# Small uncrewed survey boat

**Who and why**
- Survey firms and water authorities map the beds of lakes, rivers and harbours. One person should be able to carry the boat to the bank, launch it and let it run planned lines alone.
- It is the entry model of a professional range. Cost matters a great deal, but it is a working tool.

**Volume**
- 150 a year.

**Size and handling**
- At most 1,050 × 550 × 400 mm over everything, for an estate car.
- At most 20 kg ready to run.
- May be swung by one grip: 350 N.
- Stands on flat ground without a cradle.

**Performance**
- 4 hours at 2 m/s; top speed 6 m/s.
- Follows planned lines without a pilot.
- Depths from 0.2 to 100 m.
- Gives the pilot a view all round, from 10° below the horizon to 60° above.

**Environment and safety**
- Outdoors, fresh and salt water, IP67. Lifted out after each survey.
- Floats when swamped.
- Works among weed and plastic bags.
- Fingers can't reach anything that drives the boat.
- The drives can be cut from the deck and from the handset.

**Service**
- Energy store changed at the bank without tools.
- Every motor and electronic unit replaceable with hand tools.

**Must mate with**
- The range's 200 kHz transducer: stem M50 × 1.5, flange 72 mm across and 4 mm thick.
- The range's satellite and radio antennas: studs M16 × 1.5.
- The range's handset: 2.4 GHz, with the cellular network as a second link.

**Our shop and suppliers**
- Own assembly hall, test tank and small workshop. Contract suppliers for casting, laminating, moulding and forming of plastics and rubber, machining, sheet metal, welding, extrusion, printing, coating and circuit boards.

## Design

## What the brief asks in numbers

- **Energy.** I budget 190 W at 2 m/s, so 4 h needs 760 Wh.
- **Lifting.** A 20 kg boat weighs 196 N. The 350 N on one grip is 1.8 times that.
- **Worst moments afloat.** Full thrust at a standstill, and an impeller that jams.

## Driving and steering

1. **Two fixed pump-jets, 268 mm apart, no rudder.** Open propellers lose because they catch weed and fingers. One jet with a swivelling nozzle needs another actuator and seal in the water. With two, one jet alone turns the boat with 91 N × 0.134 m = 12 N m.

2. **Pump size.** At 6,500 rpm I expect 11.5 l/s from each pump. Through a 43 mm outlet (1,452 mm²) that leaves at 7.9 m/s and gives 11.5 × 7.9 = 91 N. The impeller is 60 mm across in a 61.5 mm bore.

3. **Motor in the water, ahead of the impeller.** A motor inside the hull needs a shaft seal through the hull. Here the leads pass it in a still cable gland, and the water cools the motor. A 36 × 66 mm frameless motor fits a 42 mm aluminium tube.
   - Torque: the pump needs 0.9 N m; the motor gives 1.0, and 1.3 at its peak. There is no reducer.
   - Drive pin at the peak: 1.3 N m / 6 mm = 217 N on 3.1 mm², or 69 MPa.
   - Locknut: 2.5 N m on M6 pulls about 2.1 kN. At the shaft's cross hole, its weakest section with about 16 mm², that is 130 MPa, against 380 MPa yield for bright-drawn 316. The hole's notch, the drive's torque and the shock of a sudden jam are still to be added.
   - The fore 698 bearing takes the 91 N of thrust and the 25 N of the wave washer that preloads it, 116 N in all. Its life at that load is to be tested.

4. **One fixed point per thruster.** The transom tab alone sets it fore and aft. The thrust line is 49.5 mm below the tab's screws, so a hanger 221 mm forward holds 91 × 49.5 / 221 = 20 N. Its slots float 1.5 mm each way, so the plastic hull can grow with heat.

5. **Weed and fingers.** The grille's slots are 6.5 mm wide and the pump's narrowest way is 7.75 mm, so most of what gets in gets out. Forty-eight slots leave 7,680 mm² open, which keeps the inflow near 1.5 m/s. A ring among the guide vanes is meant to bar fingers from astern.

## A shell that opens only where hands go

6. **Hull, deck and hatches of 2.5 mm ASA, vacuum-formed.** At 150 a year an injection tool of this size doesn't pay, and laminating takes hours per hull. Forming asks for draft (1° on the sides), round corners and one open side.

7. **Deck glued on.** A screwed seam would be 2.4 m long, with 40 screws at 60 mm. So battery, control box, motor controllers and thrusters pass a hatch or come out downward.

8. **Main hatch over the battery.** A 24 Ah pack at 29.6 V lasts 710 / 190 = 3.7 h and fails. I take 30 Ah, 888 Wh. Its 160 × 250 mm pass an opening of 178 × 264.

9. **Hatch seals.** Eight star knobs pull the hatches down on metal stops, which squeeze a 6 mm sponge to 3.7. The main gasket needs about 5,460 mm² × 40 kPa = 218 N. A 3 mm aluminium liner spreads this between the knobs.

10. **Foam under an inner skin.** About 380 g at 35 kg/m³ fills 10.9 litres.

## Lifting and standing

11. **Two side handles.** Their middle is at y = 331 mm; I estimate the centre of mass at 341. Bent aluminium plates under their feet pass the pull into the deck's walls, because the ledge alone is thin.

12. **Guards as feet.** Each thruster's nylon guard carries the grille between two skids. The fore skids reach to y = 366.

## Seeing, sounding and control

13. **Satellite antennas 677 mm apart on the centreline.** They give heading even at rest, which a single antenna can't.

14. **Transducer flush in the keel, put in from below.** Water and knocks press its flange on the seal.

15. **Camera on top, under a dome.** A plinth on the fore hatch lifts the lens axis to z = 363 mm; everything else on deck ends below 294. The aft deck and the shelf behind it lie low, so that the camera sees over their antennas.
    - Pan: 0.03 N m × 47/17 = 0.083 N m before losses; I count on 0.06. With 70 g lying 10 mm off the axis and 30° of heel it needs 0.003.
    - Tilt: 40 g at 10 mm needs 0.004 N m; the motor gives 0.015.
    - A loose stop ring lets the pan pass half a turn each way without winding up its leads.

16. **Control board, satellite receiver, modem and sounder in one sealed box under the fore hatch.** The motor controllers sit instead on an aluminium plate in the bottom, cooled by the water. The deck button cuts the control board's supply, which drops the main contactor. The handset's motor lock drops it too.

## How the pieces are made

- **Formed sheet:** shells, inner skin and dome.
- **Turned and milled 6061:** ducts, nozzles, impellers, motor housings, cooling plate, control box.
- **Turned and ground 316:** motor shafts.
- **Laser-cut 5052:** liners, frames, plates and lid.
- **Sintered PA12:** guards, vanes, nose cones, handles, camera housing. Several are handed or undercut, and at 150 to 300 a year moulds don't pay.
- **Die-cut foam:** hatch gaskets.
- **Bought:** motors, bearings, seals, battery, controllers, radio, receiver, sounder, transducer, antennas, lamps, knobs, rub rail.

## Cables

- Power runs to port, coaxial leads to starboard.
- Each thruster's three leads are potted in its nose, pass a gland in the tunnel's roof and plug in inside the dry hull.
- No two of the control box's six M12 sockets share both coding and number of poles.

## Assembly and service

1. Fit backing blocks, transducer, cooler frame, glands and bulkheads in the hull.
2. Glue in the inner skin with its equipment; pour the foam.
3. Dress the deck, glue it on, push on the rail.
4. Screw in the cooling plate with both controllers from below.
5. Lift in each thruster: tab, hanger, gland, plug, then guard.
6. Lower in the control box, strap in the battery, fit the hatches.

To clear an impeller, unscrew the nozzle with a hook spanner and draw out the vanes.

## Check against the brief

The model's transducer is still the one that misses 0.2 m.

- **150 a year:** met; no process here needs a larger run.
- **Size:** length and width met, 949 × 500 mm of 1,050 × 550. The height, 398 mm of 400, leaves the formed shells only 2 mm, so it is to be measured; if it is over, plinth and aft antennas must come down.
- **20 kg:** 16 kg estimated. My sum of the parts comes nearer 18 kg, so it must be weighed.
- **350 N on one grip:** to be tested. I estimate 19 MPa in the deck, against 40 MPa yield.
- **Stands on flat ground:** to be tested. The estimated centre of mass lies only 25 mm behind the skids' fore end; if it proves further forward, they must be lengthened.
- **4 h at 2 m/s:** 888 / 190 = 4.7 h; draw to be tested.
- **6 m/s:** to be tested. I expect 38 N per jet there; the drag is unknown.
- **Planned lines:** to be tested in wind.
- **0.2 to 100 m:** 100 m is met by the transducer's rating. 0.2 m is missed: the rating is counted from its face, so the shallowest water it measures is deeper by its draught. Before release the buyer must say whether 0.2 m below the transducer will do, or the range must offer one that measures closer.
- **View:** met ahead and to the sides, from −15° to 75°. Aft it is met on the drawing, by little more than a millimetre, so it is to be checked on the first boat; if it fails, the antennas must sit lower. The aft satellite antenna reaches 535 mm away: to see 10° down over it takes 535 × tan 10° = 94.3 mm, and its top lies 95.5 below the lens. The radio antennas reach 614 mm away: that takes 614 × tan 10° = 108.3 mm, and their tops lie 109.8 below. With the camera 35 mm lower and these antennas 18 higher, they would hide what lies more than about 5° below the horizon. The main hatch hides only what lies more than about 12° below. All this costs the aft satellite antenna a little low sky over the main hatch, and the fore one some sky behind the camera.
- **IP67:** to be tested.
- **Salt water:** to be tested; the bare aluminium cooling plate must be anodised first.
- **Floats swamped:** to be tested. Foam and battery displace 15 litres, before the hull's own plastic. That alone doesn't carry 18 kg, so the other parts' volumes must be summed too.
- **Weed, bags:** to be tested. A fully choked grille at full throttle reaches an estimated 200 MPa, against 240 yield.
- **Fingers:** ahead met: 6.5 mm slots 87 mm from the blades, where ISO 13857 asks for 20. Astern missed: 8.5 mm between ring and hub, 21.5 mm from the blades, where it asks for 80. The ring must grow 0.5 mm inward; 8 mm asks for only 20.
- **Cutting the drives:** met from the deck: the button drops the contactor. The handset needs a link; with both lost the boat steers home under power, and the buyer is still to be asked whether it should stop instead.
- **Battery without tools:** met, by knobs, buckle and plug.
- **Hand-tool service:** met for thrusters, controllers, control box and camera, with the deck on. A motor is changed with its pod, since the stator is glued in. Reaching the nuts of contactor, transducer, deck button, lamps and antennas through the hatches is to be tested.
- **Transducer, antennas, handset:** met for transducer and antennas, with holes of 50.4 and 16.3 mm and a pocket of 76 × 4 mm for the flange. A modem has both links; pairing it with the handset is to be tested.
- **Cost:** not costed; the parts must be quoted before release.

Trade-offs I accept:
- With no reversing bucket there is almost no thrust astern. The boat turns on an arc and coasts to a stop.
- There is no anode, so it must not stay afloat between surveys.

Still open: in full sun, lying still, the camera may reach 60 to 70 °C. Its maker must allow that, or another module be chosen.

design.py (build123d, millimetres) builds the pieces and their assembly, and ends with product, the parts list, where each made piece names the folder of its shop programs. Its other words: bodies: what moves as one, the first standing still; joins: how the copies of a body hold; joints: a tree, each at 0 in the pose drawn; stops: copies that meet at the end of a range; couples: gears, screws, belts and cables; followers: pushed along until they touch; cables: drawn only; order: each copy with the way it comes from, and how far; show: about six seconds of the product at work; pushed: stays until it is moved on; yearly: how many are made in a year; spec: the ratings, loads, sizes and flows of such a product; drives: what moves each axis. Part 1 of 4:

FILE: design.py
import functools
import math

from build123d import *

# Frame: x to starboard, y forward from the transom, z up from the underside of the thruster guards.

# ---- Plan of the boat
WALL = 2.5  # of the formed shells
SEAM_Z = 157.5
HALF_BEAM = 229
PARALLEL_Y = 440  # the sides run straight up to here
BOW_Y, BOW_R = 880, 120
BOW_CENTRE_Y = BOW_Y - BOW_R
SIDE_R = (HALF_BEAM**2 + (BOW_CENTRE_Y - PARALLEL_Y) ** 2 - BOW_R**2) / (2 * (HALF_BEAM - BOW_R))
SIDE_ANGLE = math.degrees(math.atan2(BOW_CENTRE_Y - PARALLEL_Y, SIDE_R - HALF_BEAM))
FLANGE, STERN_FLANGE, FLANGE_R = 15, 15, 4
FORE_STATIONS = [PARALLEL_Y + 30 * k for k in range(16)]

# ---- Hull
KEEL_Z, BOTTOM_Z, STEP_X, CHINE_X = 17, 26, 96, 210
FLAT_KEEL_Y = 590
STEM_R, TRANSOM_R = 6, 4
DRAFT = 1  # on the upright sides and the transom
THRUSTER_X, THRUSTER_Z = 134, 43.5
TUNNEL_R, TUNNEL_ROOF_Z = 38, 78
TAB_SCREW_X, TAB_SCREW_Z = 9.5, 93
GLAND_Y, HANGER_Y, RAMP_Y, RAMP_LENGTH = 190, 221, 229, 94  # 18 of room for a slotted socket on the gland, aft of the bulkhead
GUARD_SCREW_Y = 328
COOLER_Y, COOLER_WINDOW, COOLER_R = 105, 144, 14
TRANSDUCER_Y, TRANSDUCER_D, TRANSDUCER_HOLE = 540, 50, 50.4  # stem M50 x 1.5
TRANSDUCER_FLANGE, TRANSDUCER_POCKET = (72, 4), 76  # the flange lies flush in a pocket of the keel, faired with sealant
TRANSDUCER_SEAT_Z = KEEL_Z + TRANSDUCER_FLANGE[1]

# ---- Deck: half sections as corners (x, z, radius), from the flange up to the crown
DECK_AFT = [(233, 152, 0), (223.65, 163, 40), (205, 183, 40), (199, 197, 30), (193, 208, 30), (184, 235, 25), (151, 238, 40), (121, 238, 45), (91, 241.5, 25)]  # low, so that the camera sees over the antennas
DECK_WAIST = [(233, 152, 0), (216, 172, 30), *DECK_AFT[2:6], (153, 244.5, 30), (121, 244.5, 45), (91, 245, 25)]
DECK_SHOULDER = [(233, 153, 0), (223, 170, 14), (219, 177, 14), (212.5, 211.5, 5), (175, 211.5, 5), (167, 239, 8), (155, 244.5, 12), *DECK_WAIST[7:]]
DECK_SCOOP = [(233, 153, 0), (224, 168, 10), (217, 170.5, 14), (209, 171.5, 20), (162, 173.5, 12), (153, 239, 8), (143, 244.5, 12), *DECK_WAIST[7:]]  # room for a hand round the handle
DECK_FORE = [*DECK_WAIST[:7], (115, 244.5, 45), (70, 249, 80)]
DECK_ROWS = [(-10, DECK_AFT), (164, DECK_AFT), (186, DECK_WAIST), (224, DECK_SHOULDER), (248, DECK_SHOULDER), (280, DECK_SCOOP), (382, DECK_SCOOP), (414, DECK_SHOULDER), (PARALLEL_Y, DECK_SHOULDER)]
SHELF_Z, AFT_WALL_Y, AFT_WALL_LEAN, AFT_DECK_Z, LEDGE_Z = 169.5, 72, 3, 241.5, 211.5
ANTENNA_X, ANTENNA_Y = 172, 46
ANTENNA_STUD, BACKING_WASHER = 16, (36, 3)
BUTTON_Z, BUTTON_HOLE = 204, 22.2  # standard panel hole of a 22 mm switch
LAMP_X, LAMP_Y, LAMP_Z = 147, 122, 236
AFT_PUCK_Y = 120
FORE_PUCK_Y, FORE_PUCK_Z, FORE_PUCK_PAD = 797, 219.5, 88
HANDLE_X, HANDLE_YS = 196, (236, 426)
HANDLE_PLATE_WIDTH, HANDLE_PLATE_THICK, HANDLE_PLATE_LEGS, HANDLE_PLATE_R, HANDLE_PLATE_GLUE = 24, 3, (30, 24), 4, 0.5  # legs: outboard, inboard

# ---- Hatches; the main one is the same fore and aft, so that it seals either way round
HATCH_Y, HATCH_SIZE, HATCH_R, HATCH_RIM_Z, HATCH_TOP_Z = 356, (292, 336), 50, 246.5, 293
HATCH_END = [(165, 238, 0), (94, 265, 10), (60, 265.5, 200)]
HATCH_APRON = [(165, 240, 0), (94, 271, 10), (60, 272, 200)]
HATCH_FULL = [(165, 234, 0), (104.5, 288.5, 5), (86, HATCH_TOP_Z, 60)]
HATCH_HALF = [(46, HATCH_FULL), (116, HATCH_APRON), (176, HATCH_END)]  # from its middle
HATCH_ROWS = [(HATCH_Y + way * y, row) for way in (-1, 1) for y, row in HATCH_HALF[::way]]
KNOB_X, KNOB_Y, KNOB_Z = 107.5, 110, 260
HATCH_LINER, GASKET, GASKET_FREE, GASKET_WIDTH, GASKET_MARGIN = 3, 3.7, 6, 6, 5  # soft EPDM sponge, 40 kPa at a squeeze of 2.3
COAMING_SIZE, COAMING_R = (240, 298), 30
COAMING_Z = KNOB_Z - WALL - HATCH_LINER - GASKET
FRAME_THICK, MAIN_FRAME_WIDTH, FORE_FRAME_WIDTH, FRAME_LUG, NUT_SEAT = 8, 12.5, 9, 20, 11  # under the coamings
OPENING, OPENING_R = (178, 264), 14
CAMERA_Y, CAMERA_Z = 632, 311
FORE_HATCH_SIZE, FORE_HATCH_R = (216, 200), 28
FORE_OPENING, FORE_OPENING_R = (164, 156), 32  # the control box lifts out through it
FORE_KNOB_X, FORE_KNOB_Y = 85, 81
FORE_LINER_EDGE, FORE_LINER_HOLE = 12, 146
BOSS_SLOPE, BLEND_R = 55, 3  # of coamings and pads

VENT_Y = 400  # in the liner of the main hatch

# ---- Standard sizes: pitch and clearance hole of each thread; foam sheet, and the height of the stops down to which it is squeezed
PITCH = {2: 0.4, 2.5: 0.45, 3: 0.5, 4: 0.7, 6: 1.0}
CLEAR = {2: 2.4, 3: 3.4, 4: 4.5, 6: 6.6, 12: 12.3, 16: 16.3, 20: 20.3}
FOAM, SQUEEZED = 2, 1.25
EDGE_BREAK = 0.3  # chamfer on cut edges that a hand meets
INSERT_D, INSERT_LENGTH = 4, 6  # heat-set insert M3

# ---- Thruster: its own z runs forward from the transom along the shaft, its y is up
DUCT_R, RACE_R, OUTLET_R, HUB_R = 36.75, 30.75, 21.5, 13.5
OUTLET_Z, DUCT_AFT, DUCT_SHOULDER, DUCT_FORE = -48, -24, -16, 44
NOZZLE_THREAD, NOZZLE_PITCH = 70, 1
SPANNER_HOLE, SPANNER_Z, SPANNER_ANGLES = (6.1, 2.8), -32.5, (0, 90, 180, 270)  # flat-bottomed, for the 6 mm pin of a hook spanner DIN 1810 B 68/75
VANE_SEAT_R, VANE_SEAT_Z, VANE_PROUD, VANE_PLAY, VANES = 32.25, -14, 0.3, 0.2, 7
VANE_KEY, FINGER_RING_R, FINGER_RING = (4, 2), 22.5, (1, 12)
VANE_THICK, VANE_FORE, VANE_BEND_Z, VANE_INLET = 1.4, -3, -17, 38  # the water leaves the impeller at 38 degrees to the axis
COLLAR_Z, COLLAR_THICK, COLLAR_SQUEEZE, DUCT_GROOVE_R, DUCT_GROOVE_WIDTH = 22, 4, 0.6, 35, 5  # seal between duct and tunnel
ARM_SEAT_R, ARM_AFT, ARM_FORE, ARM_WIDTH, ARM_ANGLES = 32.5, 28, 40, 6.5, (45, 135, 225, 315)
ARM_SCREW_Z, ARM_ROOT_R = (ARM_AFT + ARM_FORE) / 2, 3.5
TAB_WIDTH, TAB_TOP, TAB_THICK, TAB_FOOT, TAB_AFT, TAB_SLOT = 33, 100 - THRUSTER_Z, 3, 3.5, -15.5, (4.5, 6.5)
TAB_PAD = 1.25
FOOT_SCREW_Z, FOOT_SCREW_ANGLES = -10.5, (76, 104)
IMPELLER_R, HUB_LENGTH, BLADES, BLADE_PITCH, BLADE_WRAP, BLADE_THICK, BLADE_ROOT_R = 30, 22, 3, 58, 90, 2.2, 2.2
BLADE_AFT, BLADE_FORE = 3.5, 18.5
# At 6500 rpm and 0.9 N m each pump moves about 11.5 l/s, for 90 N at a standstill and 38 N at 6 m/s.
PIN_D, PIN_LENGTH, PIN_Z, PIN_SLOT = 2, 14, 18.5, (17, 2.2, 4.8)
THRUST_WASHER, THRUST_SEAT_D = (6, 12, 1.2), 13  # support washer DIN 988 between the shaft's shoulder and the hub
THRUST_SEAT_Z = HUB_LENGTH - THRUST_WASHER[2]
POD_R, POD_BORE_R, TUBE_AFT, TUBE_FORE, HEAD_FORE, NOSE_TIP = 21, 18, 57, 170, 179, 208
SPIGOT_R, GROOVE_R, GROOVE_WIDTH, GROOVE_ZS = POD_BORE_R - 0.03, 16.8, 2, (69, 158)  # for O-rings 33.5 x 1.5
TUBE_RELIEF_R, TUBE_RELIEF, TUBE_LEAD_IN = 18.5, 8, 1.6  # the rings, 36.6 across, pass the screw holes untouched
STEP_R = TUBE_RELIEF_R - 0.05
TUBE_SCREW_ZS, TUBE_SCREW_ANGLES = (TUBE_AFT + 5, TUBE_FORE - 5), (30, 150, 270)
SHAFT_R, BEARING_R, BEARING_WIDTH, BEARING_ZS, WAVE_HEIGHT = 4, 9.5, 6, (66, 153), 1  # ball bearings 698
SEAL_R, SEAL_WIDTH, SEAL_ZS = 8, 5, (24, 29)  # lip seals 8 x 16 x 5
STACK_AFT, STACK_FORE, END_TURNS, ROTOR_R, ROTOR_BORE_R = 79, 145, 6, 10, 5  # frameless motor 36 x 66
LEAD_D, LEAD_HOLE, LEAD_XS, LEAD_Y, POTTING = 3.6, 3.7, (-4.6, 0, 4.6), 13, (17, 7, 8)
LEAD_BEND_R, PYLON_R, PYLON_FOOT = 11, 10.5, 4  # the leads turn up inside the nose cone, and leave by its pylon
PYLON_TOP, LEAD_BEND_Z = LEAD_Y + LEAD_BEND_R, GLAND_Y - LEAD_BEND_R
HANGER_WEB, HANGER_FOOT, HANGER_FLOAT, HANGER_WASHER = 6, (33, 16, 5), 1.5, (4.3, 12, 1)  # its slots float so far fore and aft
HANGER_TOP = TUNNEL_ROOF_Z - THRUSTER_Z
NOSE_SCREW_X, NOSE_SEAT_Z, NOSE_PILOT_R = 12, HEAD_FORE + 5, 19

# ---- Guard under each thruster, x outboard from the thruster's axis
GUARD_HALF, GUARD_FLAT, GUARD_CHINE_Z, GUARD_AFT, GUARD_FORE = 44.5, 19, 8, 2, 378
GUARD_CORNER_R = 12  # blends the aft face into the sides
FORE_SKID = (331, 366)  # it reaches ahead of the centre of mass
GUARD_TAPER_Y, GUARD_NOSE, GUARD_FLARE = 312, 18, (64, 25)
SKID_WALL, SKID_DRAIN, SKID_POCKET = 3, (10, 352), [(19, 311), (33, 311), (33, 334), (16.5, 374), (1.5, 374), (1.5, 339), (19, 339)]
INTAKE_Y, INTAKE = 200, (70, 196)
GRILLE, GRILLE_THICK, GRILLE_SCREW = (78, 220), 2, (30, 104)
GRILLE_SLOT, GRILLE_PITCH, GRILLE_COUNT = (6.5, 26), (8.5, 32.5), (8, 6)  # what gets in gets out: the pump's narrowest way is 7.75
CRADLE_SEAT_R, GUARD_SEAT_Z = 42.5, 21
GUARD_RECESS = 13  # takes a washer ISO 7093 M4
BACKING = (36, 14, 15)

# ---- Inside the hull
FLOOR_Z = KEEL_Z + WALL
SKIN_Z, SKIN_WALL, BULKHEAD, BULKHEAD_YS = 100, 2, 4, (208, 740)
CORNER_RELIEF_R = 4  # where the aft bulkhead meets the hull's inside corners; filled with glue
HAND_WAY, HAND_WAY_R, SILL_Z, HAND_HOLE_D = 300, 20, SKIN_Z + 6, 84
GROMMET_X, GROMMET_Z, GROMMET_D = 186, 127, 38
CABLE_CLAMPS = [(x, y) for x in (-203.5, 185) for y in (320, 440)]
BATTERY, BATTERY_Y = (160, 250, 105), HATCH_Y
STRAP_X, STRAP_WIDTH = 104, 25
POUR_HOLES, POUR_HOLE_D = [(x * side, y) for side in (-1, 1) for x, y in ((107, 262), (140, 520), (60, 716))], 20
AIR_HOLES, AIR_HOLE_D = [(x * side, y) for side in (-1, 1) for x, y in ((210, 224), (210, 385), (180, 600), (130, 728))], 6
BOW_FOAM, BOW_FOAM_Z, BOW_FOAM_MITRE = (220, 70, 50), 110, 30
COOLER_THICK, COOLER_RIM, COOLER_WAY, COOLER_WAY_R, COOLER_SCREW = 8, 5, 108, 5, (66, 30)
COOLER_FRAME, COOLER_FRAME_THICK, COOLER_LAP, COOLER_LAP_THICK = 150, 12, 12, 4
COOLER_SEAL, COOLER_SEAL_R, COOLER_CORD, COOLER_GROOVE = 118, 10, 3, (4, 2.3)  # for an O-ring 142 x 3
ESC, ESC_X, ESC_SCREWS = (46, 84, 22), 29, (34, 94)
MOTOR_PLUG, MOTOR_PLUG_Y, MOTOR_PLUG_SUNK, MOTOR_POLE = (24, 8, 24), 33, 8, 8  # three housings, dovetailed side by side
PLATE, PLATE_THICK, PLATE_AT = (60, 252), 2, (-152, 360)
BUS_Y, FUSE_Y, CONTACTOR_Y, STUD_SPAN, STUD_HOLE = -90, -18, 66, 54, 4
TAP_FUSE_Y, TAP_FUSE_SPAN = 114, 44  # the precharge lead's fuse

# ---- Control box
BOX, BOX_R, BOX_AT, BOX_FLOOR, BOX_LEDGE = (124, 140, 50), 8, (0, CAMERA_Y + 6, SKIN_Z + 15), 3, 9
BOX_WALL, BOX_AFT_WALL, BOX_EAR, POCKET_R, LID_THICK = 3.5, 6, 15, 7, 2.5
DAMPERS = [(x, y) for y in (-30, 30) for x in (-71, 71)]
LID_SCREWS = [(x * side, y) for side in (-1, 1) for x, y in ((56, -64), (57.5, 0), (56, 64))]
BOARD, BOARD_Y, BOARD_THICK = (104, 108), 1, 1.6
BOARD_HOLES = [(x, BOARD_Y + y) for y in (-49, 49) for x in (-47, 47)]
LID_Z = BOX[2] + SQUEEZED
# M12 connectors to IEC 61076-2, no two alike, so that each plug fits only its own socket; 23 of room for fingers between their nuts
SOCKETS = {"power": (-38, 21), "button": (0, 21), "starboard harness": (38, 21), "port harness": (-38, 39), "camera": (0, 39), "transducer": (38, 39)}  # x, z in the aft wall
CODINGS = {"power": "T-coded, 4 poles", "button": "A-coded, 4 poles", "starboard harness": "B-coded, 5 poles", "port harness": "A-coded, 8 poles", "camera": "X-coded, 8 poles", "transducer": "D-coded, 4 poles"}
COAX = {"aft satellite": -40, "port radio": -20, "starboard radio": 20, "fore satellite": 40}  # y in the starboard wall; SMA
COAX_Z, COAX_THREAD, COAX_PITCH = 40, 6.35, 0.706  # 1/4-36
MODULES = {"receiver": ((46, 36, 10), (16, 38)), "modem": ((46, 32, 10), (16, 0)), "sounder": ((34, 64, 10), (-26, 16))}  # size, place under the lid
MODULE_SCREW_X = 11
HEADERS = {"power": (-36, -44), "button": (0, -44), "starboard harness": (33, -44), "port harness": (-29, -32), "camera": (0, -32),
           "sounder": (-29, -21), "modem": (11, -21), "receiver": (29, -21)}  # on the control board

# ---- Camera, from the underside of its base
BASE_HIGH, BASE_R, CONE_TOP, CONE_R, RING_TOP, DOME_R, DOME_TOP, DOME_WALL = 17, 61, 33.5, 49.5, 40, 37.5, 87, 1.5
DOME_FLANGE_R, CAMERA_ROOM_R, CAMERA_SEAL_R = 42, 54, 57.25
CONE_POSTS = [(x * side, y) for x, y in ((35, -32), (33, 34)) for side in (-1, 1)]  # close inside both seals; they fit one way round
MODULE, PAN_TEETH, PINION_TEETH, BACKLASH, GEAR_Z, GEAR_WIDTH = 1, 47, 17, 0.3, 24, 5
PINION_Y = MODULE * (PAN_TEETH + PINION_TEETH) / 2
PAN_MOTOR_Y, PAN_MOTOR_EAR, PAN_MOTOR_TOP = PINION_Y + 8, 15.5, 22  # geared stepper 24BYJ48
PAN_BEARING_Z, PAN_BEARING = 14, (15, 24, 5)  # ball bearing 6802
TILT_Z, CHEEK_X, CHEEK, TILT_MOTOR_EAR = 52, 12, 6, 10
HOME_X, HOME_Z = 19.5, 21
STOP_Z, DOG_HALF, DOG_R, STOP_PLAY = 10, 6, 18.5, 14  # the stop ring gives 14 degrees each way, so that the pan is stopped just past half a turn
LENS_SCREWS, LENS_CABLE_Z, CRADLE_FACE = [(-7, 7.5), (7, 7.5)], -7.5, 4.5
LENS_CABLE_HOLE, LENS_GROMMET = 4.4, (3, 4.5, 10)  # a rubber sleeve keeps the leads off the metal
FIN_THICK, FIN_GAP, FINS, CORE_HIGH, CORE_R = 2, 5, 4, 23, 1  # of the tilt cradle
FIN_R, FIN_AFT_R, FIN_ANGLE, FIN_BROW, FIN_CORNER_R = 30, 17, 130, (22, 15), 3.5  # tall over the camera, short where they swing past the gear
CRADLE_WIDTH = FINS * (FIN_THICK + FIN_GAP) - FIN_GAP
TILT_BORE, TILT_FLAT, SET_SCREW, SET_SCREW_X = 3.02, 1, (2.5, 4), 7.5
CAMERA_BOARD, CAMERA_BOARD_Y, CAMERA_BOARD_Z, CAMERA_BOARD_HOLE_X = (58, 26), -31, 7, 25.5
CAMERA_HEADERS = {"link": (-17, 9), "pan": (-5, 9), "tilt": (6, 9), "home": (16, 9), "lens": (0, -9)}
CABLE_HOLE_AT, CABLE_HOLE_D, HATCH_HOLE_D = (-19, -8), 10, 50
TIE_POST_AT, TIE_POST_D, TIE_Z, CAMERA_LEAD_D = (-25.5, -8), 4, 11, 4


# ======== Drawing aids ========
def set_in(radius, inset):
    """A radius on the free side of a formed wall, where tight corners fill a little."""
    return radius - (0.8 * inset if inset > 0 else inset)


def creases(part, where, angle=25):
    """The sharp edges whose middles lie where asked."""
    sides = {}
    for face in part.faces():
        for edge in face.edges():
            sides.setdefault(edge, []).append(face)
    return [edge for edge, (a, *others) in sides.items() if others and where(at := edge @ 0.5) and a.normal_at(at).get_angle(others[0].normal_at(at)) > angle]


def outline(corners, inset=0.0, steep=None):
    """A face from corners (u, v, radius), drawn anticlockwise and set in by inset; steep widens the inset of each side."""
    count = len(corners)
    spots = [Vector(u, v) for u, v, _ in corners]
    ways = [(spots[(k + 1) % count] - spots[k]).normalized() for k in range(count)]
    gaps = [inset * s for s in steep or [1] * count]
    path = []
    for k, (_, _, radius) in enumerate(corners):
        a, b = ways[k - 1], ways[k]
        turn = math.atan2(a.cross(b).Z, a.dot(b))
        if abs(turn) < 0.2:
            spot = spots[k] + Vector(-(a + b).Y, (a + b).X).normalized() * ((gaps[k - 1] + gaps[k]) / 2 / math.cos(turn / 2))
        else:
            spot = spots[k] + (b * gaps[k - 1] - a * gaps[k]) / math.sin(turn)
        path.append((spot, set_in(radius, math.copysign(1, turn) * inset) if radius else 0))
    bends = []
    for k, (spot, radius) in enumerate(path):
        a, b = (spot - path[k - 1][0]).normalized(), (path[(k + 1) % count][0] - spot).normalized()
        half = math.radians(a.get_angle(b)) / 2
        reach = radius * math.tan(half)
        bends.append((spot - a * reach, spot + (b - a).normalized() * (radius / math.cos(half) - radius), spot + b * reach) if radius > 0.05 else (spot,))
    edges = []
    for k, bend in enumerate(bends):
        if len(bend) == 3:
            edges.append(Edge.make_three_point_arc(*bend))
        edges.append(Edge.make_line(bend[-1], bends[(k + 1) % count][0]))
    return Face(Wire(edges))


def both_sides(half):
    return [*half, *((-u, v, r) for u, v, r in reversed(half))]


def mixed(a, b, share):
    """The section that lies this share of the way from a to b, eased at both ends."""
    s = min(max(share, 0), 1)
    s = s * s * (3 - 2 * s)
    return [(u0 + (u1 - u0) * s, v0 + (v1 - v0) * s, r0 and 1 / ((1 - s) / r0 + s / r1)) for (u0, v0, r0), (u1, v1, r1) in zip(a, b)]


def lofted(section, stations, inset):
    """A loft along y through section(y); its sides are set in by inset, square to the surface."""
    wires, step = [], 0.001
    for y in stations:
        here, ahead = section(y), section(y + step)
        steep = []
        for k in range(len(here)):
            a, b, c, d = (Vector(*row[i % len(here)][:2]) for row in (here, ahead) for i in (k, k + 1))
            steep.append(math.hypot(1, (b - a).normalized().cross(c + d - a - b).Z / (2 * step)))
        wires.append((Plane.XZ.offset(-y) * outline(here, inset, steep)).outer_wire())
    return Solid.make_loft(wires)


def faired(rows, inset, whole=both_sides):
    """Solids along y through rows (y, half section): straight between like rows, an eased loft between unlike ones."""
    solids = []
    for (y0, a), (y1, b) in zip(rows, rows[1:]):
        if a == b:
            solids.append(Solid.extrude(Plane.XZ.offset(-y0) * outline(whole(a), inset), (0, y1 - y0, 0)))
        else:
            solids.append(lofted(lambda y: whole(mixed(a, b, (y - y0) / (y1 - y0))), [y0 + (y1 - y0) * k / 6 for k in range(7)], inset))
    return solids


def across(corners, inset):
    """A profile (y, z) run right across the boat."""
    return Solid.extrude(Plane.YZ.offset(-400) * outline(corners, inset), (800, 0, 0))


def spun(corners, inset=0.0):
    """A profile (r, z) that starts and ends on the axis, turned about z."""
    with BuildPart() as p:
        with BuildSketch(Plane.XZ):
            add(outline(both_sides(corners[1:-1]), inset))
            split(bisect_by=Plane.YZ)
        revolve(axis=Axis.Z)
    return p.part


def boss(size, radius, top, foot, slope, inset, edge=4):
    """A flat-topped rise of this size at its top, with sloping sides and a rounded edge; top below foot makes it a well."""
    way, rise = math.copysign(1, top - foot), math.radians(slope)
    with BuildPart() as p:
        for z in (foot, top - way * inset):
            more = abs(top - z) / math.tan(rise) - inset / math.sin(rise)
            with BuildSketch(Plane.XY.offset(z)):
                RectangleRounded(size[0] + 2 * more, size[1] + 2 * more, radius + more)
        loft(ruled=True)
        fillet(p.faces().sort_by(Axis.Z)[-1 if way > 0 else 0].edges(), set_in(edge, inset))
    return p.part


def pad(diameter, top, foot, inset, slope=BOSS_SLOPE, edge=4):
    """The same, round."""
    r = diameter / 2
    corners = [(0, foot, 0), (r + abs(top - foot) / math.tan(math.radians(slope)), foot, 0), (r, top, edge), (0, top, 0)]
    return spun(corners if top > foot else corners[::-1], inset)


def sheer(offset, aft):
    """The boat's line in plan, offset outward, from y = aft round the bow and back."""
    def on_side(angle, side):
        a = math.radians(angle)
        return Vector(side * (HALF_BEAM - SIDE_R + (SIDE_R + offset) * math.cos(a)), PARALLEL_Y + (SIDE_R + offset) * math.sin(a))
    return Wire([
        Edge.make_line((HALF_BEAM + offset, aft), on_side(0, 1)),
        Edge.make_three_point_arc(*(on_side(SIDE_ANGLE * k, 1) for k in (0, 0.5, 1))),
        Edge.make_three_point_arc(on_side(SIDE_ANGLE, 1), (0, BOW_Y + offset), on_side(SIDE_ANGLE, -1)),
        Edge.make_three_point_arc(*(on_side(SIDE_ANGLE * k, -1) for k in (1, 0.5, 0))),
        Edge.make_line(on_side(0, -1), (-HALF_BEAM - offset, aft))])


def plan(offset, aft):
    line = sheer(offset, aft)
    return Face(Wire([*line.edges(), Edge.make_line(line @ 1, line @ 0)]))


def half_beam(y):
    return HALF_BEAM - SIDE_R + math.sqrt(SIDE_R**2 - max(y - PARALLEL_Y, 0) ** 2)


def round_the_boat(profile, aft):
    """A profile (outward from the sheer, z) run along both sides from y = aft and round the bow."""
    start = Plane.XZ.offset(-PARALLEL_Y) * Pos(HALF_BEAM, 0) * profile
    side_axis = Axis((HALF_BEAM - SIDE_R, PARALLEL_Y, 0), (0, 0, 1))
    with BuildPart() as band:
        extrude(start, PARALLEL_Y - aft, dir=(0, -1, 0))
        revolve(start, side_axis, SIDE_ANGLE)
        mirror(about=Plane.YZ)
        revolve(start.rotate(side_axis, SIDE_ANGLE), Axis((0, BOW_CENTRE_Y, 0), (0, 0, 1)), 180 - 2 * SIDE_ANGLE)
    return band.part


def pair(x, *rest):
    return [(-x, *rest), (x, *rest)]


def radial(angle, r, z):
    """On a cylinder about z, its own z pointing outward."""
    return Rot(0, 0, angle) * Pos(r, 0, z) * Rot(0, 90, 0)


def tapped(d, depth):
    """A blind tapped hole down from z = 0: thread, two pitches of tap drill, and the drill's point."""
    core, floor = (d - PITCH[d]) / 2, -depth - 2 * PITCH[d]
    return Solid.revolve(Plane.XZ * outline([(0, floor - 0.6 * core, 0), (core, floor, 0), (core, -depth, 0), (d / 2, -depth, 0), (d / 2, 1, 0), (0, 1, 0)]), 360, Axis.Z)


def countersunk(depth):
    """A hole for an M3 countersunk screw whose head lies at z = 0."""
    r = CLEAR[3] / 2
    return Solid.revolve(Plane.XZ * outline([(0, -depth, 0), (r, -depth, 0), (r, r - 3.36, 0), (4.36, 1, 0), (0, 1, 0)]), 360, Axis.Z)


def sector(inner, outer, start, end):
    """A piece of a ring between two angles."""
    spot = lambda r, angle: Vector(r, 0).rotate(Axis.Z, angle)
    arc = lambda r: Edge.make_three_point_arc(spot(r, start), spot(r, (start + end) / 2), spot(r, end))
    return Face(Wire([arc(outer), Edge.make_line(spot(outer, end), spot(inner, end)), arc(inner), Edge.make_line(spot(inner, start), spot(outer, start))]))


def gear_face(teeth):
    """Involute teeth at 20 degrees, the first on +x."""
    pitch_r, angle = MODULE * teeth / 2, math.radians(20)
    base_r, root_r, tip_r = pitch_r * math.cos(angle), pitch_r - 1.25 * MODULE, pitch_r + 0.95 * MODULE
    def half(r):
        a = math.acos(min(base_r / r, 1))
        return (math.pi * MODULE - BACKLASH) / (4 * pitch_r) + math.tan(angle) - angle - math.tan(a) + a
    low = max(base_r, root_r + 0.2)
    edges = []
    for k in range(teeth):
        spot = lambda r, way, k=k: Vector(r, 0).rotate(Axis.Z, 360 * k / teeth + way * math.degrees(half(r)))
        flank = (low, (low + tip_r) / 2, tip_r)
        edges += [Edge.make_line(spot(root_r, -1), spot(low, -1)), Edge.make_three_point_arc(*(spot(r, -1) for r in flank)), Edge.make_line(spot(tip_r, -1), spot(tip_r, 1)),
                  Edge.make_three_point_arc(*(spot(r, 1) for r in reversed(flank))), Edge.make_line(spot(low, 1), spot(root_r, 1)), Edge.make_line(spot(root_r, 1), spot(root_r, -1, k + 1))]
    return Face(Wire(edges))


UP, DOWN = (Align.CENTER, Align.CENTER, Align.MIN), (Align.CENTER, Align.CENTER, Align.MAX)


# ======== Hull ========
def transom_y(z):
    return (TAB_SCREW_Z - z) * math.tan(math.radians(DRAFT))


def hull_section(y):
    """Flat centre body, a step up to the outer bottoms, chine and flare; toward the bow a vee between two sponsons"""
    s = max(y - PARALLEL_Y, 0) / (BOW_Y - PARALLEL_Y)
    lift = max(y - FLAT_KEEL_Y, 0) / (BOW_Y - FLAT_KEEL_Y)
    step_x, chine_x, chine_z, top_x = STEP_X - 70 * s**2.4, CHINE_X - 145 * s**2, BOTTOM_Z + 84 * s**3.5, 246.5 - 125 * s**2
    return both_sides([
        (60 - 50 * s**2, KEEL_Z + 90 * lift**3, 0), (step_x, KEEL_Z + 100 * s**3, 5.5), (step_x + 0.5 + 9 * s**2, BOTTOM_Z + 104 * s**2.2, 3 + 2 * s**2),
        (chine_x, chine_z, 9), (0.75 * chine_x + 0.25 * top_x + 2.7, 0.75 * chine_z + 37, 60), (top_x, 148, 0), (320, 148, 0), (320, 200, 0)])


def tunnel_half(roof, radius):
    return [(TUNNEL_R + 1, -20, 0), (TUNNEL_R - 0.5, roof, radius)]


def tunnel_ramp(y):
    s = max(y - RAMP_Y, 0) / RAMP_LENGTH
    return both_sides(tunnel_half(TUNNEL_ROOF_Z - 68 * s**1.8, 20 - 12 * s**2))


def tunnel(inset):
    """Round over the duct, flat-roofed over the motor, then a ramp down to the bottom"""
    aft, flat = tunnel_half(THRUSTER_Z + TUNNEL_R, TUNNEL_R - 0.6), tunnel_half(TUNNEL_ROOF_Z, 20)
    with BuildPart() as p:
        add(faired([(-20, aft), (50, aft), (110, flat), (RAMP_Y, flat)], -inset))
        add(lofted(tunnel_ramp, [RAMP_Y + RAMP_LENGTH * k / 8 for k in range(9)], -inset))
    return p.part


@functools.cache
def hull_body(inset=0.0):
    """All that lies inside the hull's outer face, or inset further in."""
    under = SEAM_Z - WALL
    side = outline([(-60, -20, 0), (-175 * math.tan(math.radians(DRAFT)) + 0.7, -20, 0), (0.7, under, FLANGE_R), (50, under, 0), (50, 180, 0), (-60, 180, 0)], inset)
    with BuildPart() as sides:
        extrude(Pos(0, 0, inset - 20) * plan(inset - 60, -60), 200 - 2 * inset, dir=(0, 0, 1))
        add(round_the_boat(side, -60))
    stern = across([(transom_y(-20), -20, 0), (1000, -20, 0), (1000, 190, 0), (-50, 190, 0), (-50, under, 0), (transom_y(under), under, FLANGE_R)], inset)
    fore = lofted(hull_section, FORE_STATIONS, inset)
    tunnels = tunnel(inset)
    pocket = Pos(0, TRANSDUCER_Y) * pad(TRANSDUCER_POCKET, TRANSDUCER_SEAT_Z, KEEL_Z - 6, -inset, edge=2)
    with BuildPart() as p:
        extrude(fore.faces().sort_by(Axis.Y)[0], PARALLEL_Y + 55, dir=(0, -1, 0))
        add(fore)
        extrude(fore.faces().sort_by(Axis.Y)[-1], 60, dir=(0, 1, 0))
        add(sides.part, mode=Mode.INTERSECT)
        add(stern, mode=Mode.INTERSECT)
        with Locations(*pair(THRUSTER_X, 0)):
            add(tunnels, mode=Mode.SUBTRACT)
        fillet(creases(p.part, lambda at: at.Z < under - 3 and at.Y > PARALLEL_Y, 35), set_in(STEM_R, inset))
        fillet(creases(p.part, lambda at: at.Z < under - 3 and at.Y < PARALLEL_Y, 35), set_in(TRANSOM_R, inset))
        add(pocket, mode=Mode.SUBTRACT)
        fillet(creases(p.part, lambda at: math.hypot(at.X, at.Y - TRANSDUCER_Y) < TRANSDUCER_POCKET and at.Z < BOTTOM_Z, 35), set_in(TRANSOM_R, inset))
    return p.part


GUARD_HOLES = [(x + dx, GUARD_SCREW_Y) for x in (-THRUSTER_X, THRUSTER_X) for dx in (-TAB_SCREW_X, TAB_SCREW_X)]
HANGER_HOLES = [(x, HANGER_Y) for x, _ in GUARD_HOLES]
TAB_HOLES = [(x + dx, TAB_SCREW_Z) for x in (-THRUSTER_X, THRUSTER_X) for dx in (-TAB_SCREW_X, TAB_SCREW_X)]


def make_hull():
    outer, inner = hull_body(), hull_body(WALL)
    with BuildPart() as p:
        add(outer)
        add(inner, mode=Mode.SUBTRACT)
        extrude(plan(FLANGE, -STERN_FLANGE), SEAM_Z, dir=(0, 0, 1), mode=Mode.INTERSECT)
        with BuildSketch():
            with Locations((0, COOLER_Y)):
                RectangleRounded(COOLER_WINDOW, COOLER_WINDOW, COOLER_R)
            with Locations((0, TRANSDUCER_Y)):
                Circle(TRANSDUCER_HOLE / 2)
            with Locations(*pair(THRUSTER_X, GLAND_Y)):
                Circle(CLEAR[20] / 2)
            with Locations(*GUARD_HOLES, *HANGER_HOLES):
                Circle(CLEAR[4] / 2)
        extrude(amount=100, mode=Mode.SUBTRACT)
        with BuildSketch(Plane.XZ):
            with Locations(*TAB_HOLES):
                Circle(CLEAR[4] / 2)
        extrude(amount=6, both=True, mode=Mode.SUBTRACT)
    return p.part


# ======== Deck ========
def deck_whole(half):
    return both_sides([(half[0][0], 140, 0), *half])


def foredeck_section(y):
    """The shoulder runs out, and the deck narrows with the sheer and drops toward the bow"""
    s = (y - PARALLEL_Y) / (BOW_Y - PARALLEL_Y)
    high, beam = 1 - 0.72 * s**2.2, half_beam(y) - 12 * s**4
    half = mixed(DECK_SHOULDER, DECK_FORE, (y - PARALLEL_Y) / 180)
    side = [(beam + (x - HALF_BEAM) * high, 160 + (z - 160) * high, r * high) for x, z, r in half[:7]]
    crown = [(x * side[-1][0] / half[6][0], 160 + (z - 160) * high, r * high) for x, z, r in half[7:]]
    return deck_whole([*side, *crown])


def aft_wall_y(z):
    return AFT_WALL_Y + (z - SHELF_Z) * math.tan(math.radians(AFT_WALL_LEAN))


BUTTON_PLANE = Plane((0, aft_wall_y(BUTTON_Z), BUTTON_Z), (1, 0, 0), (0, -math.cos(math.radians(AFT_WALL_LEAN)), math.sin(math.radians(AFT_WALL_LEAN))))
MAIN_KNOBS = [at for way in (-1, 1) for at in pair(KNOB_X, HATCH_Y + way * KNOB_Y)]
FORE_KNOBS = [at for way in (-1, 1) for at in pair(FORE_KNOB_X, CAMERA_Y + way * FORE_KNOB_Y)]
HANDLE_FEET = [at for y in HANDLE_YS for at in pair(HANDLE_X, y)]
PUCKS = [(0, AFT_PUCK_Y), (0, FORE_PUCK_Y)]
NUT_HOLE = 12  # a 1 mm ring of the frames' elastic glue round each nut lets the deck grow with heat


@functools.cache
def deck_body(inset=0.0):
    stern = across([(-12, 130, 0), (300, 130, 0), (300, 280, 0), (aft_wall_y(280), 280, 0), (AFT_WALL_Y, SHELF_Z, 5), (8, SHELF_Z, 12), (-12, 146, 0)], inset)
    aft, *middle = faired(DECK_ROWS, inset, deck_whole)
    fore = lofted(foredeck_section, FORE_STATIONS, inset)
    nose = Pos(0, BOW_Y - 300) * pad(456, 280, 120, inset, 60)
    rises = [Pos(0, HATCH_Y) * boss(COAMING_SIZE, COAMING_R, COAMING_Z, 238, BOSS_SLOPE, inset),
             Pos(0, CAMERA_Y) * boss([v - 8 for v in FORE_HATCH_SIZE], FORE_HATCH_R - 4, COAMING_Z, 196, 60, inset),
             Pos(0, FORE_PUCK_Y) * pad(FORE_PUCK_PAD, FORE_PUCK_Z, 176, inset, 68)]
    lamp_seat = pad(39, LAMP_Z, 256, -inset, 45, 1)
    with BuildPart() as tail:
        add(aft)
        add(stern, mode=Mode.INTERSECT)
        ends = [f for f in tail.faces() if f.center().Y < 80 and f.bounding_box().size.X > 300 and f.bounding_box().max.Z > 160 and f.bounding_box().max.Y < 90]
        fillet([e for f in ends for e in f.edges() if e.bounding_box().size.X < 300 and e.center().Z > 153], set_in(5, inset))
        with Locations(*pair(LAMP_X, LAMP_Y)):
            add(lamp_seat, mode=Mode.SUBTRACT)
    with BuildPart() as p:
        add(fore)
        add(nose, mode=Mode.INTERSECT)
        add([tail.part, *middle])
        add(rises)
        with Locations((0, 440, SEAM_Z + WALL - inset)):
            Box(600 - 2 * inset, 1000 - 2 * inset, 40, align=DOWN)
        main_aft, main_fore, pad_aft = HATCH_ROWS[0][0] + 10, HATCH_Y + COAMING_SIZE[1] / 2 + 13, FORE_PUCK_Y - 48
        flange_z, over_flange = SEAM_Z + WALL - inset, SEAM_Z + 3 * WALL
        antenna_pad = lambda at: at.Y > pad_aft and math.hypot(at.X, at.Y - FORE_PUCK_Y) < FORE_PUCK_PAD / 2 + 12
        fore_coaming = lambda at: main_fore < at.Y < pad_aft and at.Z > over_flange
        main_coaming = lambda at: main_aft < at.Y < main_fore and at.Z > LEDGE_Z
        flange_root = lambda at: abs(at.Z - flange_z) < 0.1 and abs(at.X) < BEAM / 2 and -50 < at.Y < BOW_Y + 20
        for where in (antenna_pad, fore_coaming, main_coaming, flange_root):
            fillet(creases(p.part, where), BLEND_R + inset)
    return p.part


def make_deck():
    outer, inner = deck_body(), deck_body(WALL)
    with BuildPart() as p:
        add(outer)
        add(inner, mode=Mode.SUBTRACT)
        extrude(Pos(0, 0, SEAM_Z) * plan(FLANGE, -STERN_FLANGE), 120, dir=(0, 0, 1), mode=Mode.INTERSECT)
        with BuildSketch(Plane.XY.offset(SEAM_Z + 5)):
            with Locations((0, HATCH_Y)):
                RectangleRounded(*OPENING, OPENING_R)
            with Locations((0, CAMERA_Y)):
                RectangleRounded(*FORE_OPENING, FORE_OPENING_R)
            with Locations(*MAIN_KNOBS, *FORE_KNOBS):
                Circle(NUT_HOLE / 2)
            with Locations(*HANDLE_FEET):
                Circle(CLEAR[6] / 2)
            with Locations(*pair(ANTENNA_X, ANTENNA_Y), *PUCKS):
                Circle(CLEAR[16] / 2)
            with Locations(*pair(LAMP_X, LAMP_Y)):
                Circle(CLEAR[12] / 2)
        extrude(amount=110, mode=Mode.SUBTRACT)
        with BuildSketch(BUTTON_PLANE):
            Circle(BUTTON_HOLE / 2)
        extrude(amount=6, both=True, mode=Mode.SUBTRACT)
    return p.part


# ======== Hatches ========
@functools.cache
def hatch_body(inset=0.0):
    """A hump between two low aprons, on which the knobs stand clear in shallow seats."""
    top = faired(HATCH_ROWS, inset, lambda half: both_sides([(half[0][0], 215, 0), *half]))
    skirt = Pos(0, HATCH_Y) * boss([v - 7 for v in HATCH_SIZE], HATCH_R - 3.5, 300, 225, 86, inset)
    pocket = pad(27, KNOB_Z, 300, -inset, 82, 2)
    with BuildPart() as p:
        add(top)
        add(skirt, mode=Mode.INTERSECT)
        with Locations(*MAIN_KNOBS):
            add(pocket, mode=Mode.SUBTRACT)
    return p.part


def make_main_hatch():
    outer, inner = hatch_body(), hatch_body(WALL)
    with BuildPart() as p:
        add(outer)
        add(inner, mode=Mode.SUBTRACT)
        split(bisect_by=Plane.XY.offset(HATCH_RIM_Z))
        with BuildSketch(Plane.XY.offset(KNOB_Z)):
            with Locations(*MAIN_KNOBS):
                Circle(CLEAR[6] / 2)
        extrude(amount=4, both=True, mode=Mode.SUBTRACT)
    return p.part


def make_hatch_liner():
    """A stiff plate, glued under the knobs' seats, that keeps the gasket squeezed between the knobs"""
    with BuildPart() as p:
        with BuildSketch():
            add(outline(both_sides([(98, -146, 8), (KNOB_X + 7, -KNOB_Y - 6, 8), (KNOB_X + 7, KNOB_Y + 6, 8), (98, 146, 8)])))
            with GridLocations(2 * KNOB_X, 2 * KNOB_Y, 2, 2):
                Circle(CLEAR[6] / 2, mode=Mode.SUBTRACT)
            with Locations((0, VENT_Y - HATCH_Y)):
                Circle(CLEAR[12] / 2, mode=Mode.SUBTRACT)
        extrude(amount=HATCH_LINER)
    return p.part


def make_fore_liner():
    """The same for the fore hatch, bedded all round under the camera's plinth"""
    with BuildPart() as p:
        with BuildSketch():
            RectangleRounded(2 * (FORE_KNOB_X + FORE_LINER_EDGE), 2 * (FORE_KNOB_Y + FORE_LINER_EDGE), FORE_LINER_EDGE)
            Circle(FORE_LINER_HOLE / 2, mode=Mode.SUBTRACT)
            with GridLocations(2 * FORE_KNOB_X, 2 * FORE_KNOB_Y, 2, 2):
                Circle(CLEAR[6] / 2, mode=Mode.SUBTRACT)
        extrude(amount=HATCH_LINER)
    return p.part


def coaming_frame(opening, radius, width, knob_x, knob_y, hole):
    """Glued under a coaming, it carries the knobs' nuts and backs the gasket's seat all round"""
    with BuildPart() as p:
        with BuildSketch():
            RectangleRounded(opening[0] + 2 * width, opening[1] + 2 * width, radius + width)
            ring = vertices()
            for way in (-1, 1):
                SlotCenterPoint((0, 0), (way * knob_x, knob_y), FRAME_LUG)
            fillet([v for v in vertices() if math.hypot(abs(v.X) - knob_x, abs(v.Y) - knob_y) > FRAME_LUG / 2 + 0.01 and all(v.distance_to(old) > 0.01 for old in ring)], 3)
            RectangleRounded(*opening, radius, mode=Mode.SUBTRACT)
            with GridLocations(2 * knob_x, 2 * knob_y, 2, 2):
                Circle(hole / 2, mode=Mode.SUBTRACT)
        extrude(amount=FRAME_THICK)
    return p.part


def make_main_frame(hole=NUT_SEAT):
    return coaming_frame(OPENING, OPENING_R, MAIN_FRAME_WIDTH, KNOB_X, KNOB_Y, hole)


def make_fore_frame(hole=NUT_SEAT):
    return coaming_frame(FORE_OPENING, FORE_OPENING_R, FORE_FRAME_WIDTH, FORE_KNOB_X, FORE_KNOB_Y, hole)


def hatch_gasket(opening, radius):
    with BuildPart() as p:
        with BuildSketch():
            for more, mode in ((GASKET_MARGIN + GASKET_WIDTH, Mode.ADD), (GASKET_MARGIN, Mode.SUBTRACT)):
                RectangleRounded(opening[0] + 2 * more, opening[1] + 2 * more, radius + more, mode=mode)
        extrude(amount=GASKET_FREE)
    return p.part


def make_main_hatch_gasket():
    return hatch_gasket(OPENING, OPENING_R)


def make_fore_hatch_gasket():
    return hatch_gasket(FORE_OPENING, FORE_OPENING_R)


@functools.cache
def fore_hatch_body(inset=0.0):
    """A low cap with a plinth for the camera"""
    cap = boss(FORE_HATCH_SIZE, FORE_HATCH_R, KNOB_Z, 230, 70, inset)
    plinth = pad(2 * BASE_R + 2, CAMERA_Z - SQUEEZED, KNOB_Z - 8, inset, 80)
    with BuildPart() as p:
        add([cap, plinth])
        fillet([e for e in p.edges().filter_by(GeomType.CIRCLE) if abs(e.center().Z - KNOB_Z + inset) < 0.01 and e.radius > BASE_R], 2 + inset)
    return p.part


def make_fore_hatch():
    outer, inner = fore_hatch_body(), fore_hatch_body(WALL)
    with BuildPart() as p:
        add(outer)
        add(inner, mode=Mode.SUBTRACT)
        split(bisect_by=Plane.XY.offset(HATCH_RIM_Z))
        with BuildSketch(Plane.XY.offset(HATCH_RIM_Z)):
            Circle(HATCH_HOLE_D / 2)
            with Locations(*((x, y - CAMERA_Y) for x, y in FORE_KNOBS)):
                Circle(CLEAR[6] / 2)
            with Locations(*CONE_POSTS):
                Circle(CLEAR[3] / 2)
        extrude(amount=75, mode=Mode.SUBTRACT)
    return p.part


# ======== On deck ========
NUT_NECK, NUT_KNURL_R = -GASKET - WALL, NUT_SEAT / 2 + 0.04
NUT_FLANGE = NUT_NECK - FRAME_THICK
DECK_NUT = [(0, NUT_FLANGE - 3, 0), (7.5, NUT_FLANGE - 3, 0), (7.5, NUT_FLANGE, 0), (NUT_KNURL_R, NUT_FLANGE, 0), (NUT_KNURL_R, NUT_NECK - 1.2, 0), (5, NUT_NECK - 0.2, 0), (5, -0.4, 0), (4.6, 0, 0), (0, 0, 0)]
DECK_NUT_THREAD = 11.5
HANDLE_SEAT, HANDLE_HALF, HANDLE_UNDER = 11.5, 12.3, 8
PUCK_SEAT_D, PUCK_SEAT_THICK = 85, 3
RAIL_LIP, RAIL_AFT = 1, -5.5
STERN_STRIP = [(RAIL_AFT, -WALL - RAIL_LIP), (RAIL_AFT, -WALL), (-STERN_FLANGE, -WALL), (-STERN_FLANGE, WALL), (RAIL_AFT, WALL), (RAIL_AFT, WALL + RAIL_LIP),
               (-STERN_FLANGE - 1.4, WALL + RAIL_LIP), (-STERN_FLANGE - 2, WALL + 0.4), (-STERN_FLANGE - 2, -WALL - 0.4), (-STERN_FLANGE - 1.4, -WALL - RAIL_LIP)]
BEAM = 500


def make_deck_nut():
    """Blind, so that no water gets in; its knurl is pressed into the frame, and its collar stops the hatch when the gasket is squeezed from 6 to 3.7"""
    with BuildPart() as p:
        revolve(Plane.XZ * outline(DECK_NUT), Axis.Z)
        add(tapped(6, DECK_NUT_THREAD), mode=Mode.SUBTRACT)
    return p.part


def make_carry_handle():
    """A bar, rounded where the fingers bear, on two undercut feet; x points outboard."""
    foot = (HANDLE_YS[1] - HANDLE_YS[0]) / 2
    with BuildPart() as p:
        side = outline(both_sides([(foot - 22, HANDLE_UNDER, 10), (foot - 10, 0, 0), (foot + 12, 0, 0), (foot + 20, HANDLE_UNDER, 0), (foot + 17, 22, 4)]))
        extrude(Plane.YZ * side, HANDLE_HALF, both=True)
        fillet([e for e in p.edges() if abs(e.center().X) > HANDLE_HALF - 0.1 and abs(e.center().Y) < foot - 11 and e.center().Z < HANDLE_UNDER + 1], 4.5)
        with BuildSketch(Plane.XZ):
            add(outline([(-HANDLE_HALF, -1, 0), (HANDLE_HALF, -1, 0), (HANDLE_HALF, 19.8, 1.5), (-HANDLE_HALF, 21.2, 5)]))
        extrude(amount=foot + 30, both=True, mode=Mode.INTERSECT)
        with Locations(*((0, y, HANDLE_SEAT + 12) for y in (-foot, foot))):
            CounterBoreHole(CLEAR[6] / 2, 6.4, 12)
    return p.part


def shoulder_wall(on_ledge, beyond):
    """The slope of the wall at one side of the deck's ledge, and where the handle plate's middle turns to follow it."""
    (x0, z0, _), (x1, z1, _) = on_ledge, beyond
    slope, half = math.atan((z1 - z0) / (x0 - x1)), HANDLE_PLATE_THICK / 2
    return slope, x0 - HANDLE_X + (WALL + half) / math.tan(slope) - (WALL + HANDLE_PLATE_GLUE + half) / math.sin(slope)


HANDLE_PLATE_BENDS = [shoulder_wall(DECK_SHOULDER[3], DECK_SHOULDER[2]), shoulder_wall(DECK_SHOULDER[4], DECK_SHOULDER[5])]  # outboard, inboard

def make_handle_plate():
    """Bonded under the ledge and to the walls on both sides of it, so that a handle's foot pulls on them and does not bend the thin ledge; x points outboard"""
    half = HANDLE_PLATE_THICK / 2
    outboard, inboard = ([(x, -half), (x + way * leg * math.cos(slope), -half - way * leg * math.sin(slope))] for (slope, x), leg, way in zip(HANDLE_PLATE_BENDS, HANDLE_PLATE_LEGS, (1, -1)))
    with BuildPart() as p:
        with BuildSketch(Plane.XZ):
            with BuildLine():
                FilletPolyline(*inboard[::-1], *outboard, radius=HANDLE_PLATE_R + half)
            trace(line_width=HANDLE_PLATE_THICK)
        extrude(amount=HANDLE_PLATE_WIDTH / 2, both=True)
        Hole(CLEAR[6] / 2)
    return p.part


def make_antenna_seat():
    with BuildPart() as p:
        Cylinder(PUCK_SEAT_D / 2, PUCK_SEAT_THICK, align=UP)
        Hole(CLEAR[16] / 2)
    return p.part


def make_backing_washer():
    """Spreads a knock on a radio antenna into the shelf"""
    with BuildPart() as p:
        Cylinder(BACKING_WASHER[0] / 2, BACKING_WASHER[1], align=UP)
        Hole(CLEAR[16] / 2)
    return p.part


def make_rub_rail():
    """Edge trim with a round bead, bent round the flange."""
    lip, edge = WALL + RAIL_LIP, BEAM / 2 - HALF_BEAM
    upper = [(edge, 6.7, 6.6), (11, 6.7, 4), (7, lip, 0), (FLANGE_R + 1, lip, 0), (FLANGE_R + 1, WALL, 0), (FLANGE, WALL, 0)]
    return round_the_boat(Pos(0, SEAM_Z) * outline([*upper, *((d, -z, r) for d, z, r in reversed(upper))]), RAIL_AFT)


def make_stern_strip():
    with BuildPart() as p:
        with BuildSketch(Plane.YZ):
            Polygon(*STERN_STRIP, align=None)
        extrude(amount=BEAM / 2, both=True)
    return p.part


# ======== Thruster: turned profiles as corners (r, z, radius) ========
THREAD_R = NOZZLE_THREAD / 2
DUCT_OUT = [(THREAD_R - 0.7, DUCT_AFT, 0), (THREAD_R, DUCT_AFT + 0.7, 0), (THREAD_R, DUCT_SHOULDER, 0), (DUCT_R - 0.3, DUCT_SHOULDER, 0), (DUCT_R, DUCT_SHOULDER + 0.3, 0),
            (DUCT_R, DUCT_FORE - 1.5, 0), (DUCT_R - 1.5, DUCT_FORE, 0)]
DUCT_IN = [(ARM_SEAT_R + 1, DUCT_FORE, 0), (ARM_SEAT_R, DUCT_FORE - 1, 0), (ARM_SEAT_R, ARM_AFT, 0), (RACE_R, ARM_AFT, 0),
           (RACE_R, VANE_SEAT_Z, 0), (VANE_SEAT_R, VANE_SEAT_Z, 0), (VANE_SEAT_R, DUCT_AFT + 0.4, 0), (VANE_SEAT_R + 0.4, DUCT_AFT, 0)]
RELIEF, DUCT_RELIEF_R, NOZZLE_RELIEF_R = 2, THREAD_R - 0.8, THREAD_R + 0.2
NOZZLE_FORE, NOZZLE_STOP = DUCT_SHOULDER, DUCT_AFT - VANE_PROUD
NOZZLE_OUT = [(OUTLET_R + 1.3, OUTLET_Z, 0), (34.6, -39.5, 14), (34.6, -28.5, 0), (DUCT_R, -27, 1), (DUCT_R, NOZZLE_FORE - 0.3, 0), (DUCT_R - 0.3, NOZZLE_FORE, 0)]
NOZZLE_IN = [(THREAD_R, NOZZLE_FORE, 0), (THREAD_R, NOZZLE_STOP, 0), (RACE_R, NOZZLE_STOP, 0), (RACE_R, -35, 16), (OUTLET_R, -44.5, 4),
             (OUTLET_R, OUTLET_Z + EDGE_BREAK, 0), (OUTLET_R + EDGE_BREAK, OUTLET_Z, 0)]
SPANNER_PLACES = [radial(a, NOZZLE_OUT[1][0], SPANNER_Z) for a in SPANNER_ANGLES]
BASE_AFT, BASE_FACE = HUB_LENGTH + 1, BEARING_ZS[0] + BEARING_WIDTH
ARM_R = ARM_SEAT_R - 0.03
BASE_OUT = [(HUB_R - 0.5, BASE_AFT, 0), (HUB_R, BASE_AFT + 0.5, 0), (HUB_R, ARM_AFT, 0), (ARM_R - 0.4, ARM_AFT, 0), (ARM_R, ARM_AFT + 0.4, 0), (ARM_R, ARM_FORE, 0), (HUB_R, ARM_FORE, 0),
            (HUB_R, ARM_FORE + 2.5, 0), (POD_R, TUBE_AFT - 1.5, 0), (POD_R, TUBE_AFT, 0), (STEP_R, TUBE_AFT, 0), (STEP_R, TUBE_AFT + TUBE_RELIEF - 0.5, 0), (SPIGOT_R, TUBE_AFT + TUBE_RELIEF, 0),
            (SPIGOT_R, STACK_AFT - 0.5, 0), (SPIGOT_R - 0.5, STACK_AFT, 0)]
BASE_IN = [(16.4, STACK_AFT, 0), (16.4, BASE_FACE, 0), (BEARING_R + 0.4, BASE_FACE, 0), (BEARING_R, BASE_FACE - 0.4, 0), (BEARING_R, BEARING_ZS[0] - WAVE_HEIGHT, 0), (6.5, BEARING_ZS[0] - WAVE_HEIGHT, 0),
           (6.5, SEAL_ZS[1] + SEAL_WIDTH, 0), (SEAL_R, SEAL_ZS[1] + SEAL_WIDTH, 0), (SEAL_R, BASE_AFT + 0.8, 0), (SEAL_R + 0.4, BASE_AFT, 0)]
TUBE_OUT = [(POD_R - 0.3, TUBE_AFT, 0), (POD_R, TUBE_AFT + 0.3, 0), (POD_R, TUBE_FORE - 0.3, 0), (POD_R - 0.3, TUBE_FORE, 0)]
TUBE_MOUTH = [(TUBE_RELIEF_R + 0.4, 0), (TUBE_RELIEF_R, 0.8), (TUBE_RELIEF_R, TUBE_RELIEF), (POD_BORE_R, TUBE_RELIEF + TUBE_LEAD_IN)]  # r, depth from each end
TUBE_IN = [*((r, TUBE_FORE - deep, 0) for r, deep in TUBE_MOUTH), *((r, TUBE_AFT + deep, 0) for r, deep in TUBE_MOUTH[::-1])]
HEAD_AFT, HEAD_SEAT_R = BEARING_ZS[1], BEARING_R + 0.01
HEAD_OUT = [(SPIGOT_R - 0.5, HEAD_AFT, 0), (SPIGOT_R, HEAD_AFT + 0.5, 0), (SPIGOT_R, TUBE_FORE - TUBE_RELIEF, 0), (STEP_R, TUBE_FORE - TUBE_RELIEF + 0.5, 0), (STEP_R, TUBE_FORE, 0),
            (POD_R, TUBE_FORE, 0), (POD_R, HEAD_FORE - 2, 0), (NOSE_PILOT_R, HEAD_FORE - 2, 0), (NOSE_PILOT_R, HEAD_FORE - 0.4, 0), (NOSE_PILOT_R - 0.4, HEAD_FORE, 0)]
HEAD_IN = [(0, HEAD_FORE, 0), (0, HEAD_AFT + 8, 0), (7, HEAD_AFT + 8, 0), (7, HEAD_AFT + BEARING_WIDTH, 0), (HEAD_SEAT_R, HEAD_AFT + BEARING_WIDTH, 0), (HEAD_SEAT_R, HEAD_AFT + 0.4, 0), (BEARING_R + 0.4, HEAD_AFT, 0)]
SHAFT_AFT, SHAFT_FORE, SHAFT_THREAD_END = -10, HEAD_AFT + 7, 1
JOURNAL_R, SEAL_LAND_R, ROTOR_SEAT_R = 2.99, SHAFT_R - 0.02, ROTOR_BORE_R - 0.015
BEARING_SEAT_R = SHAFT_R + 0.003  # k5
SHAFT_OUT = [(2.3, SHAFT_AFT, 0), (3, SHAFT_AFT + 0.7, 0), (3, SHAFT_THREAD_END, 0), (JOURNAL_R, SHAFT_THREAD_END + 2, 0), (JOURNAL_R, HUB_LENGTH, 0), (SEAL_LAND_R - 0.25, HUB_LENGTH, 0), (SEAL_LAND_R, HUB_LENGTH + 0.8, 0),
             (SEAL_LAND_R, BEARING_ZS[0] - 2, 0), (BEARING_SEAT_R, BEARING_ZS[0] - 1, 0), (BEARING_SEAT_R, BASE_FACE, 0), (5.6, BASE_FACE, 0), (5.6, STACK_AFT, 0), (ROTOR_SEAT_R, STACK_AFT, 0), (ROTOR_SEAT_R, STACK_FORE, 0),
             (4.8, STACK_FORE + 1, 0), (4.8, HEAD_AFT, 0), (BEARING_SEAT_R, HEAD_AFT, 0), (BEARING_SEAT_R, SHAFT_FORE - 0.5, 0), (SHAFT_R - 0.5, SHAFT_FORE, 0)]
SHAFT_RELIEF_R = 2.3
IMPELLER_OUT = [(HUB_R - 0.5, 0, 0), (HUB_R, 0.5, 0), (HUB_R, BLADE_AFT, 0), (IMPELLER_R, BLADE_AFT, 0), (IMPELLER_R, BLADE_FORE, 0), (HUB_R, BLADE_FORE, 0), (HUB_R, HUB_LENGTH - 0.5, 0), (HUB_R - 0.5, HUB_LENGTH, 0)]
IMPELLER_IN = [(THRUST_SEAT_D / 2, HUB_LENGTH, 0), (THRUST_SEAT_D / 2, THRUST_SEAT_Z, 0), (3, THRUST_SEAT_Z, 0), (3, 0, 0)]
ARM_THREAD, SPIGOT_THREAD, NOSE_THREAD = 7.5, 6.5, 6


def groove(r, z, width, inside=False):
    """The ring that a grooving tool takes, down to r, about z."""
    return Solid.revolve(Plane.XZ * Pos(r + (-1 if inside else 1), z) * Face.make_rect(2, width), 360, Axis.Z)
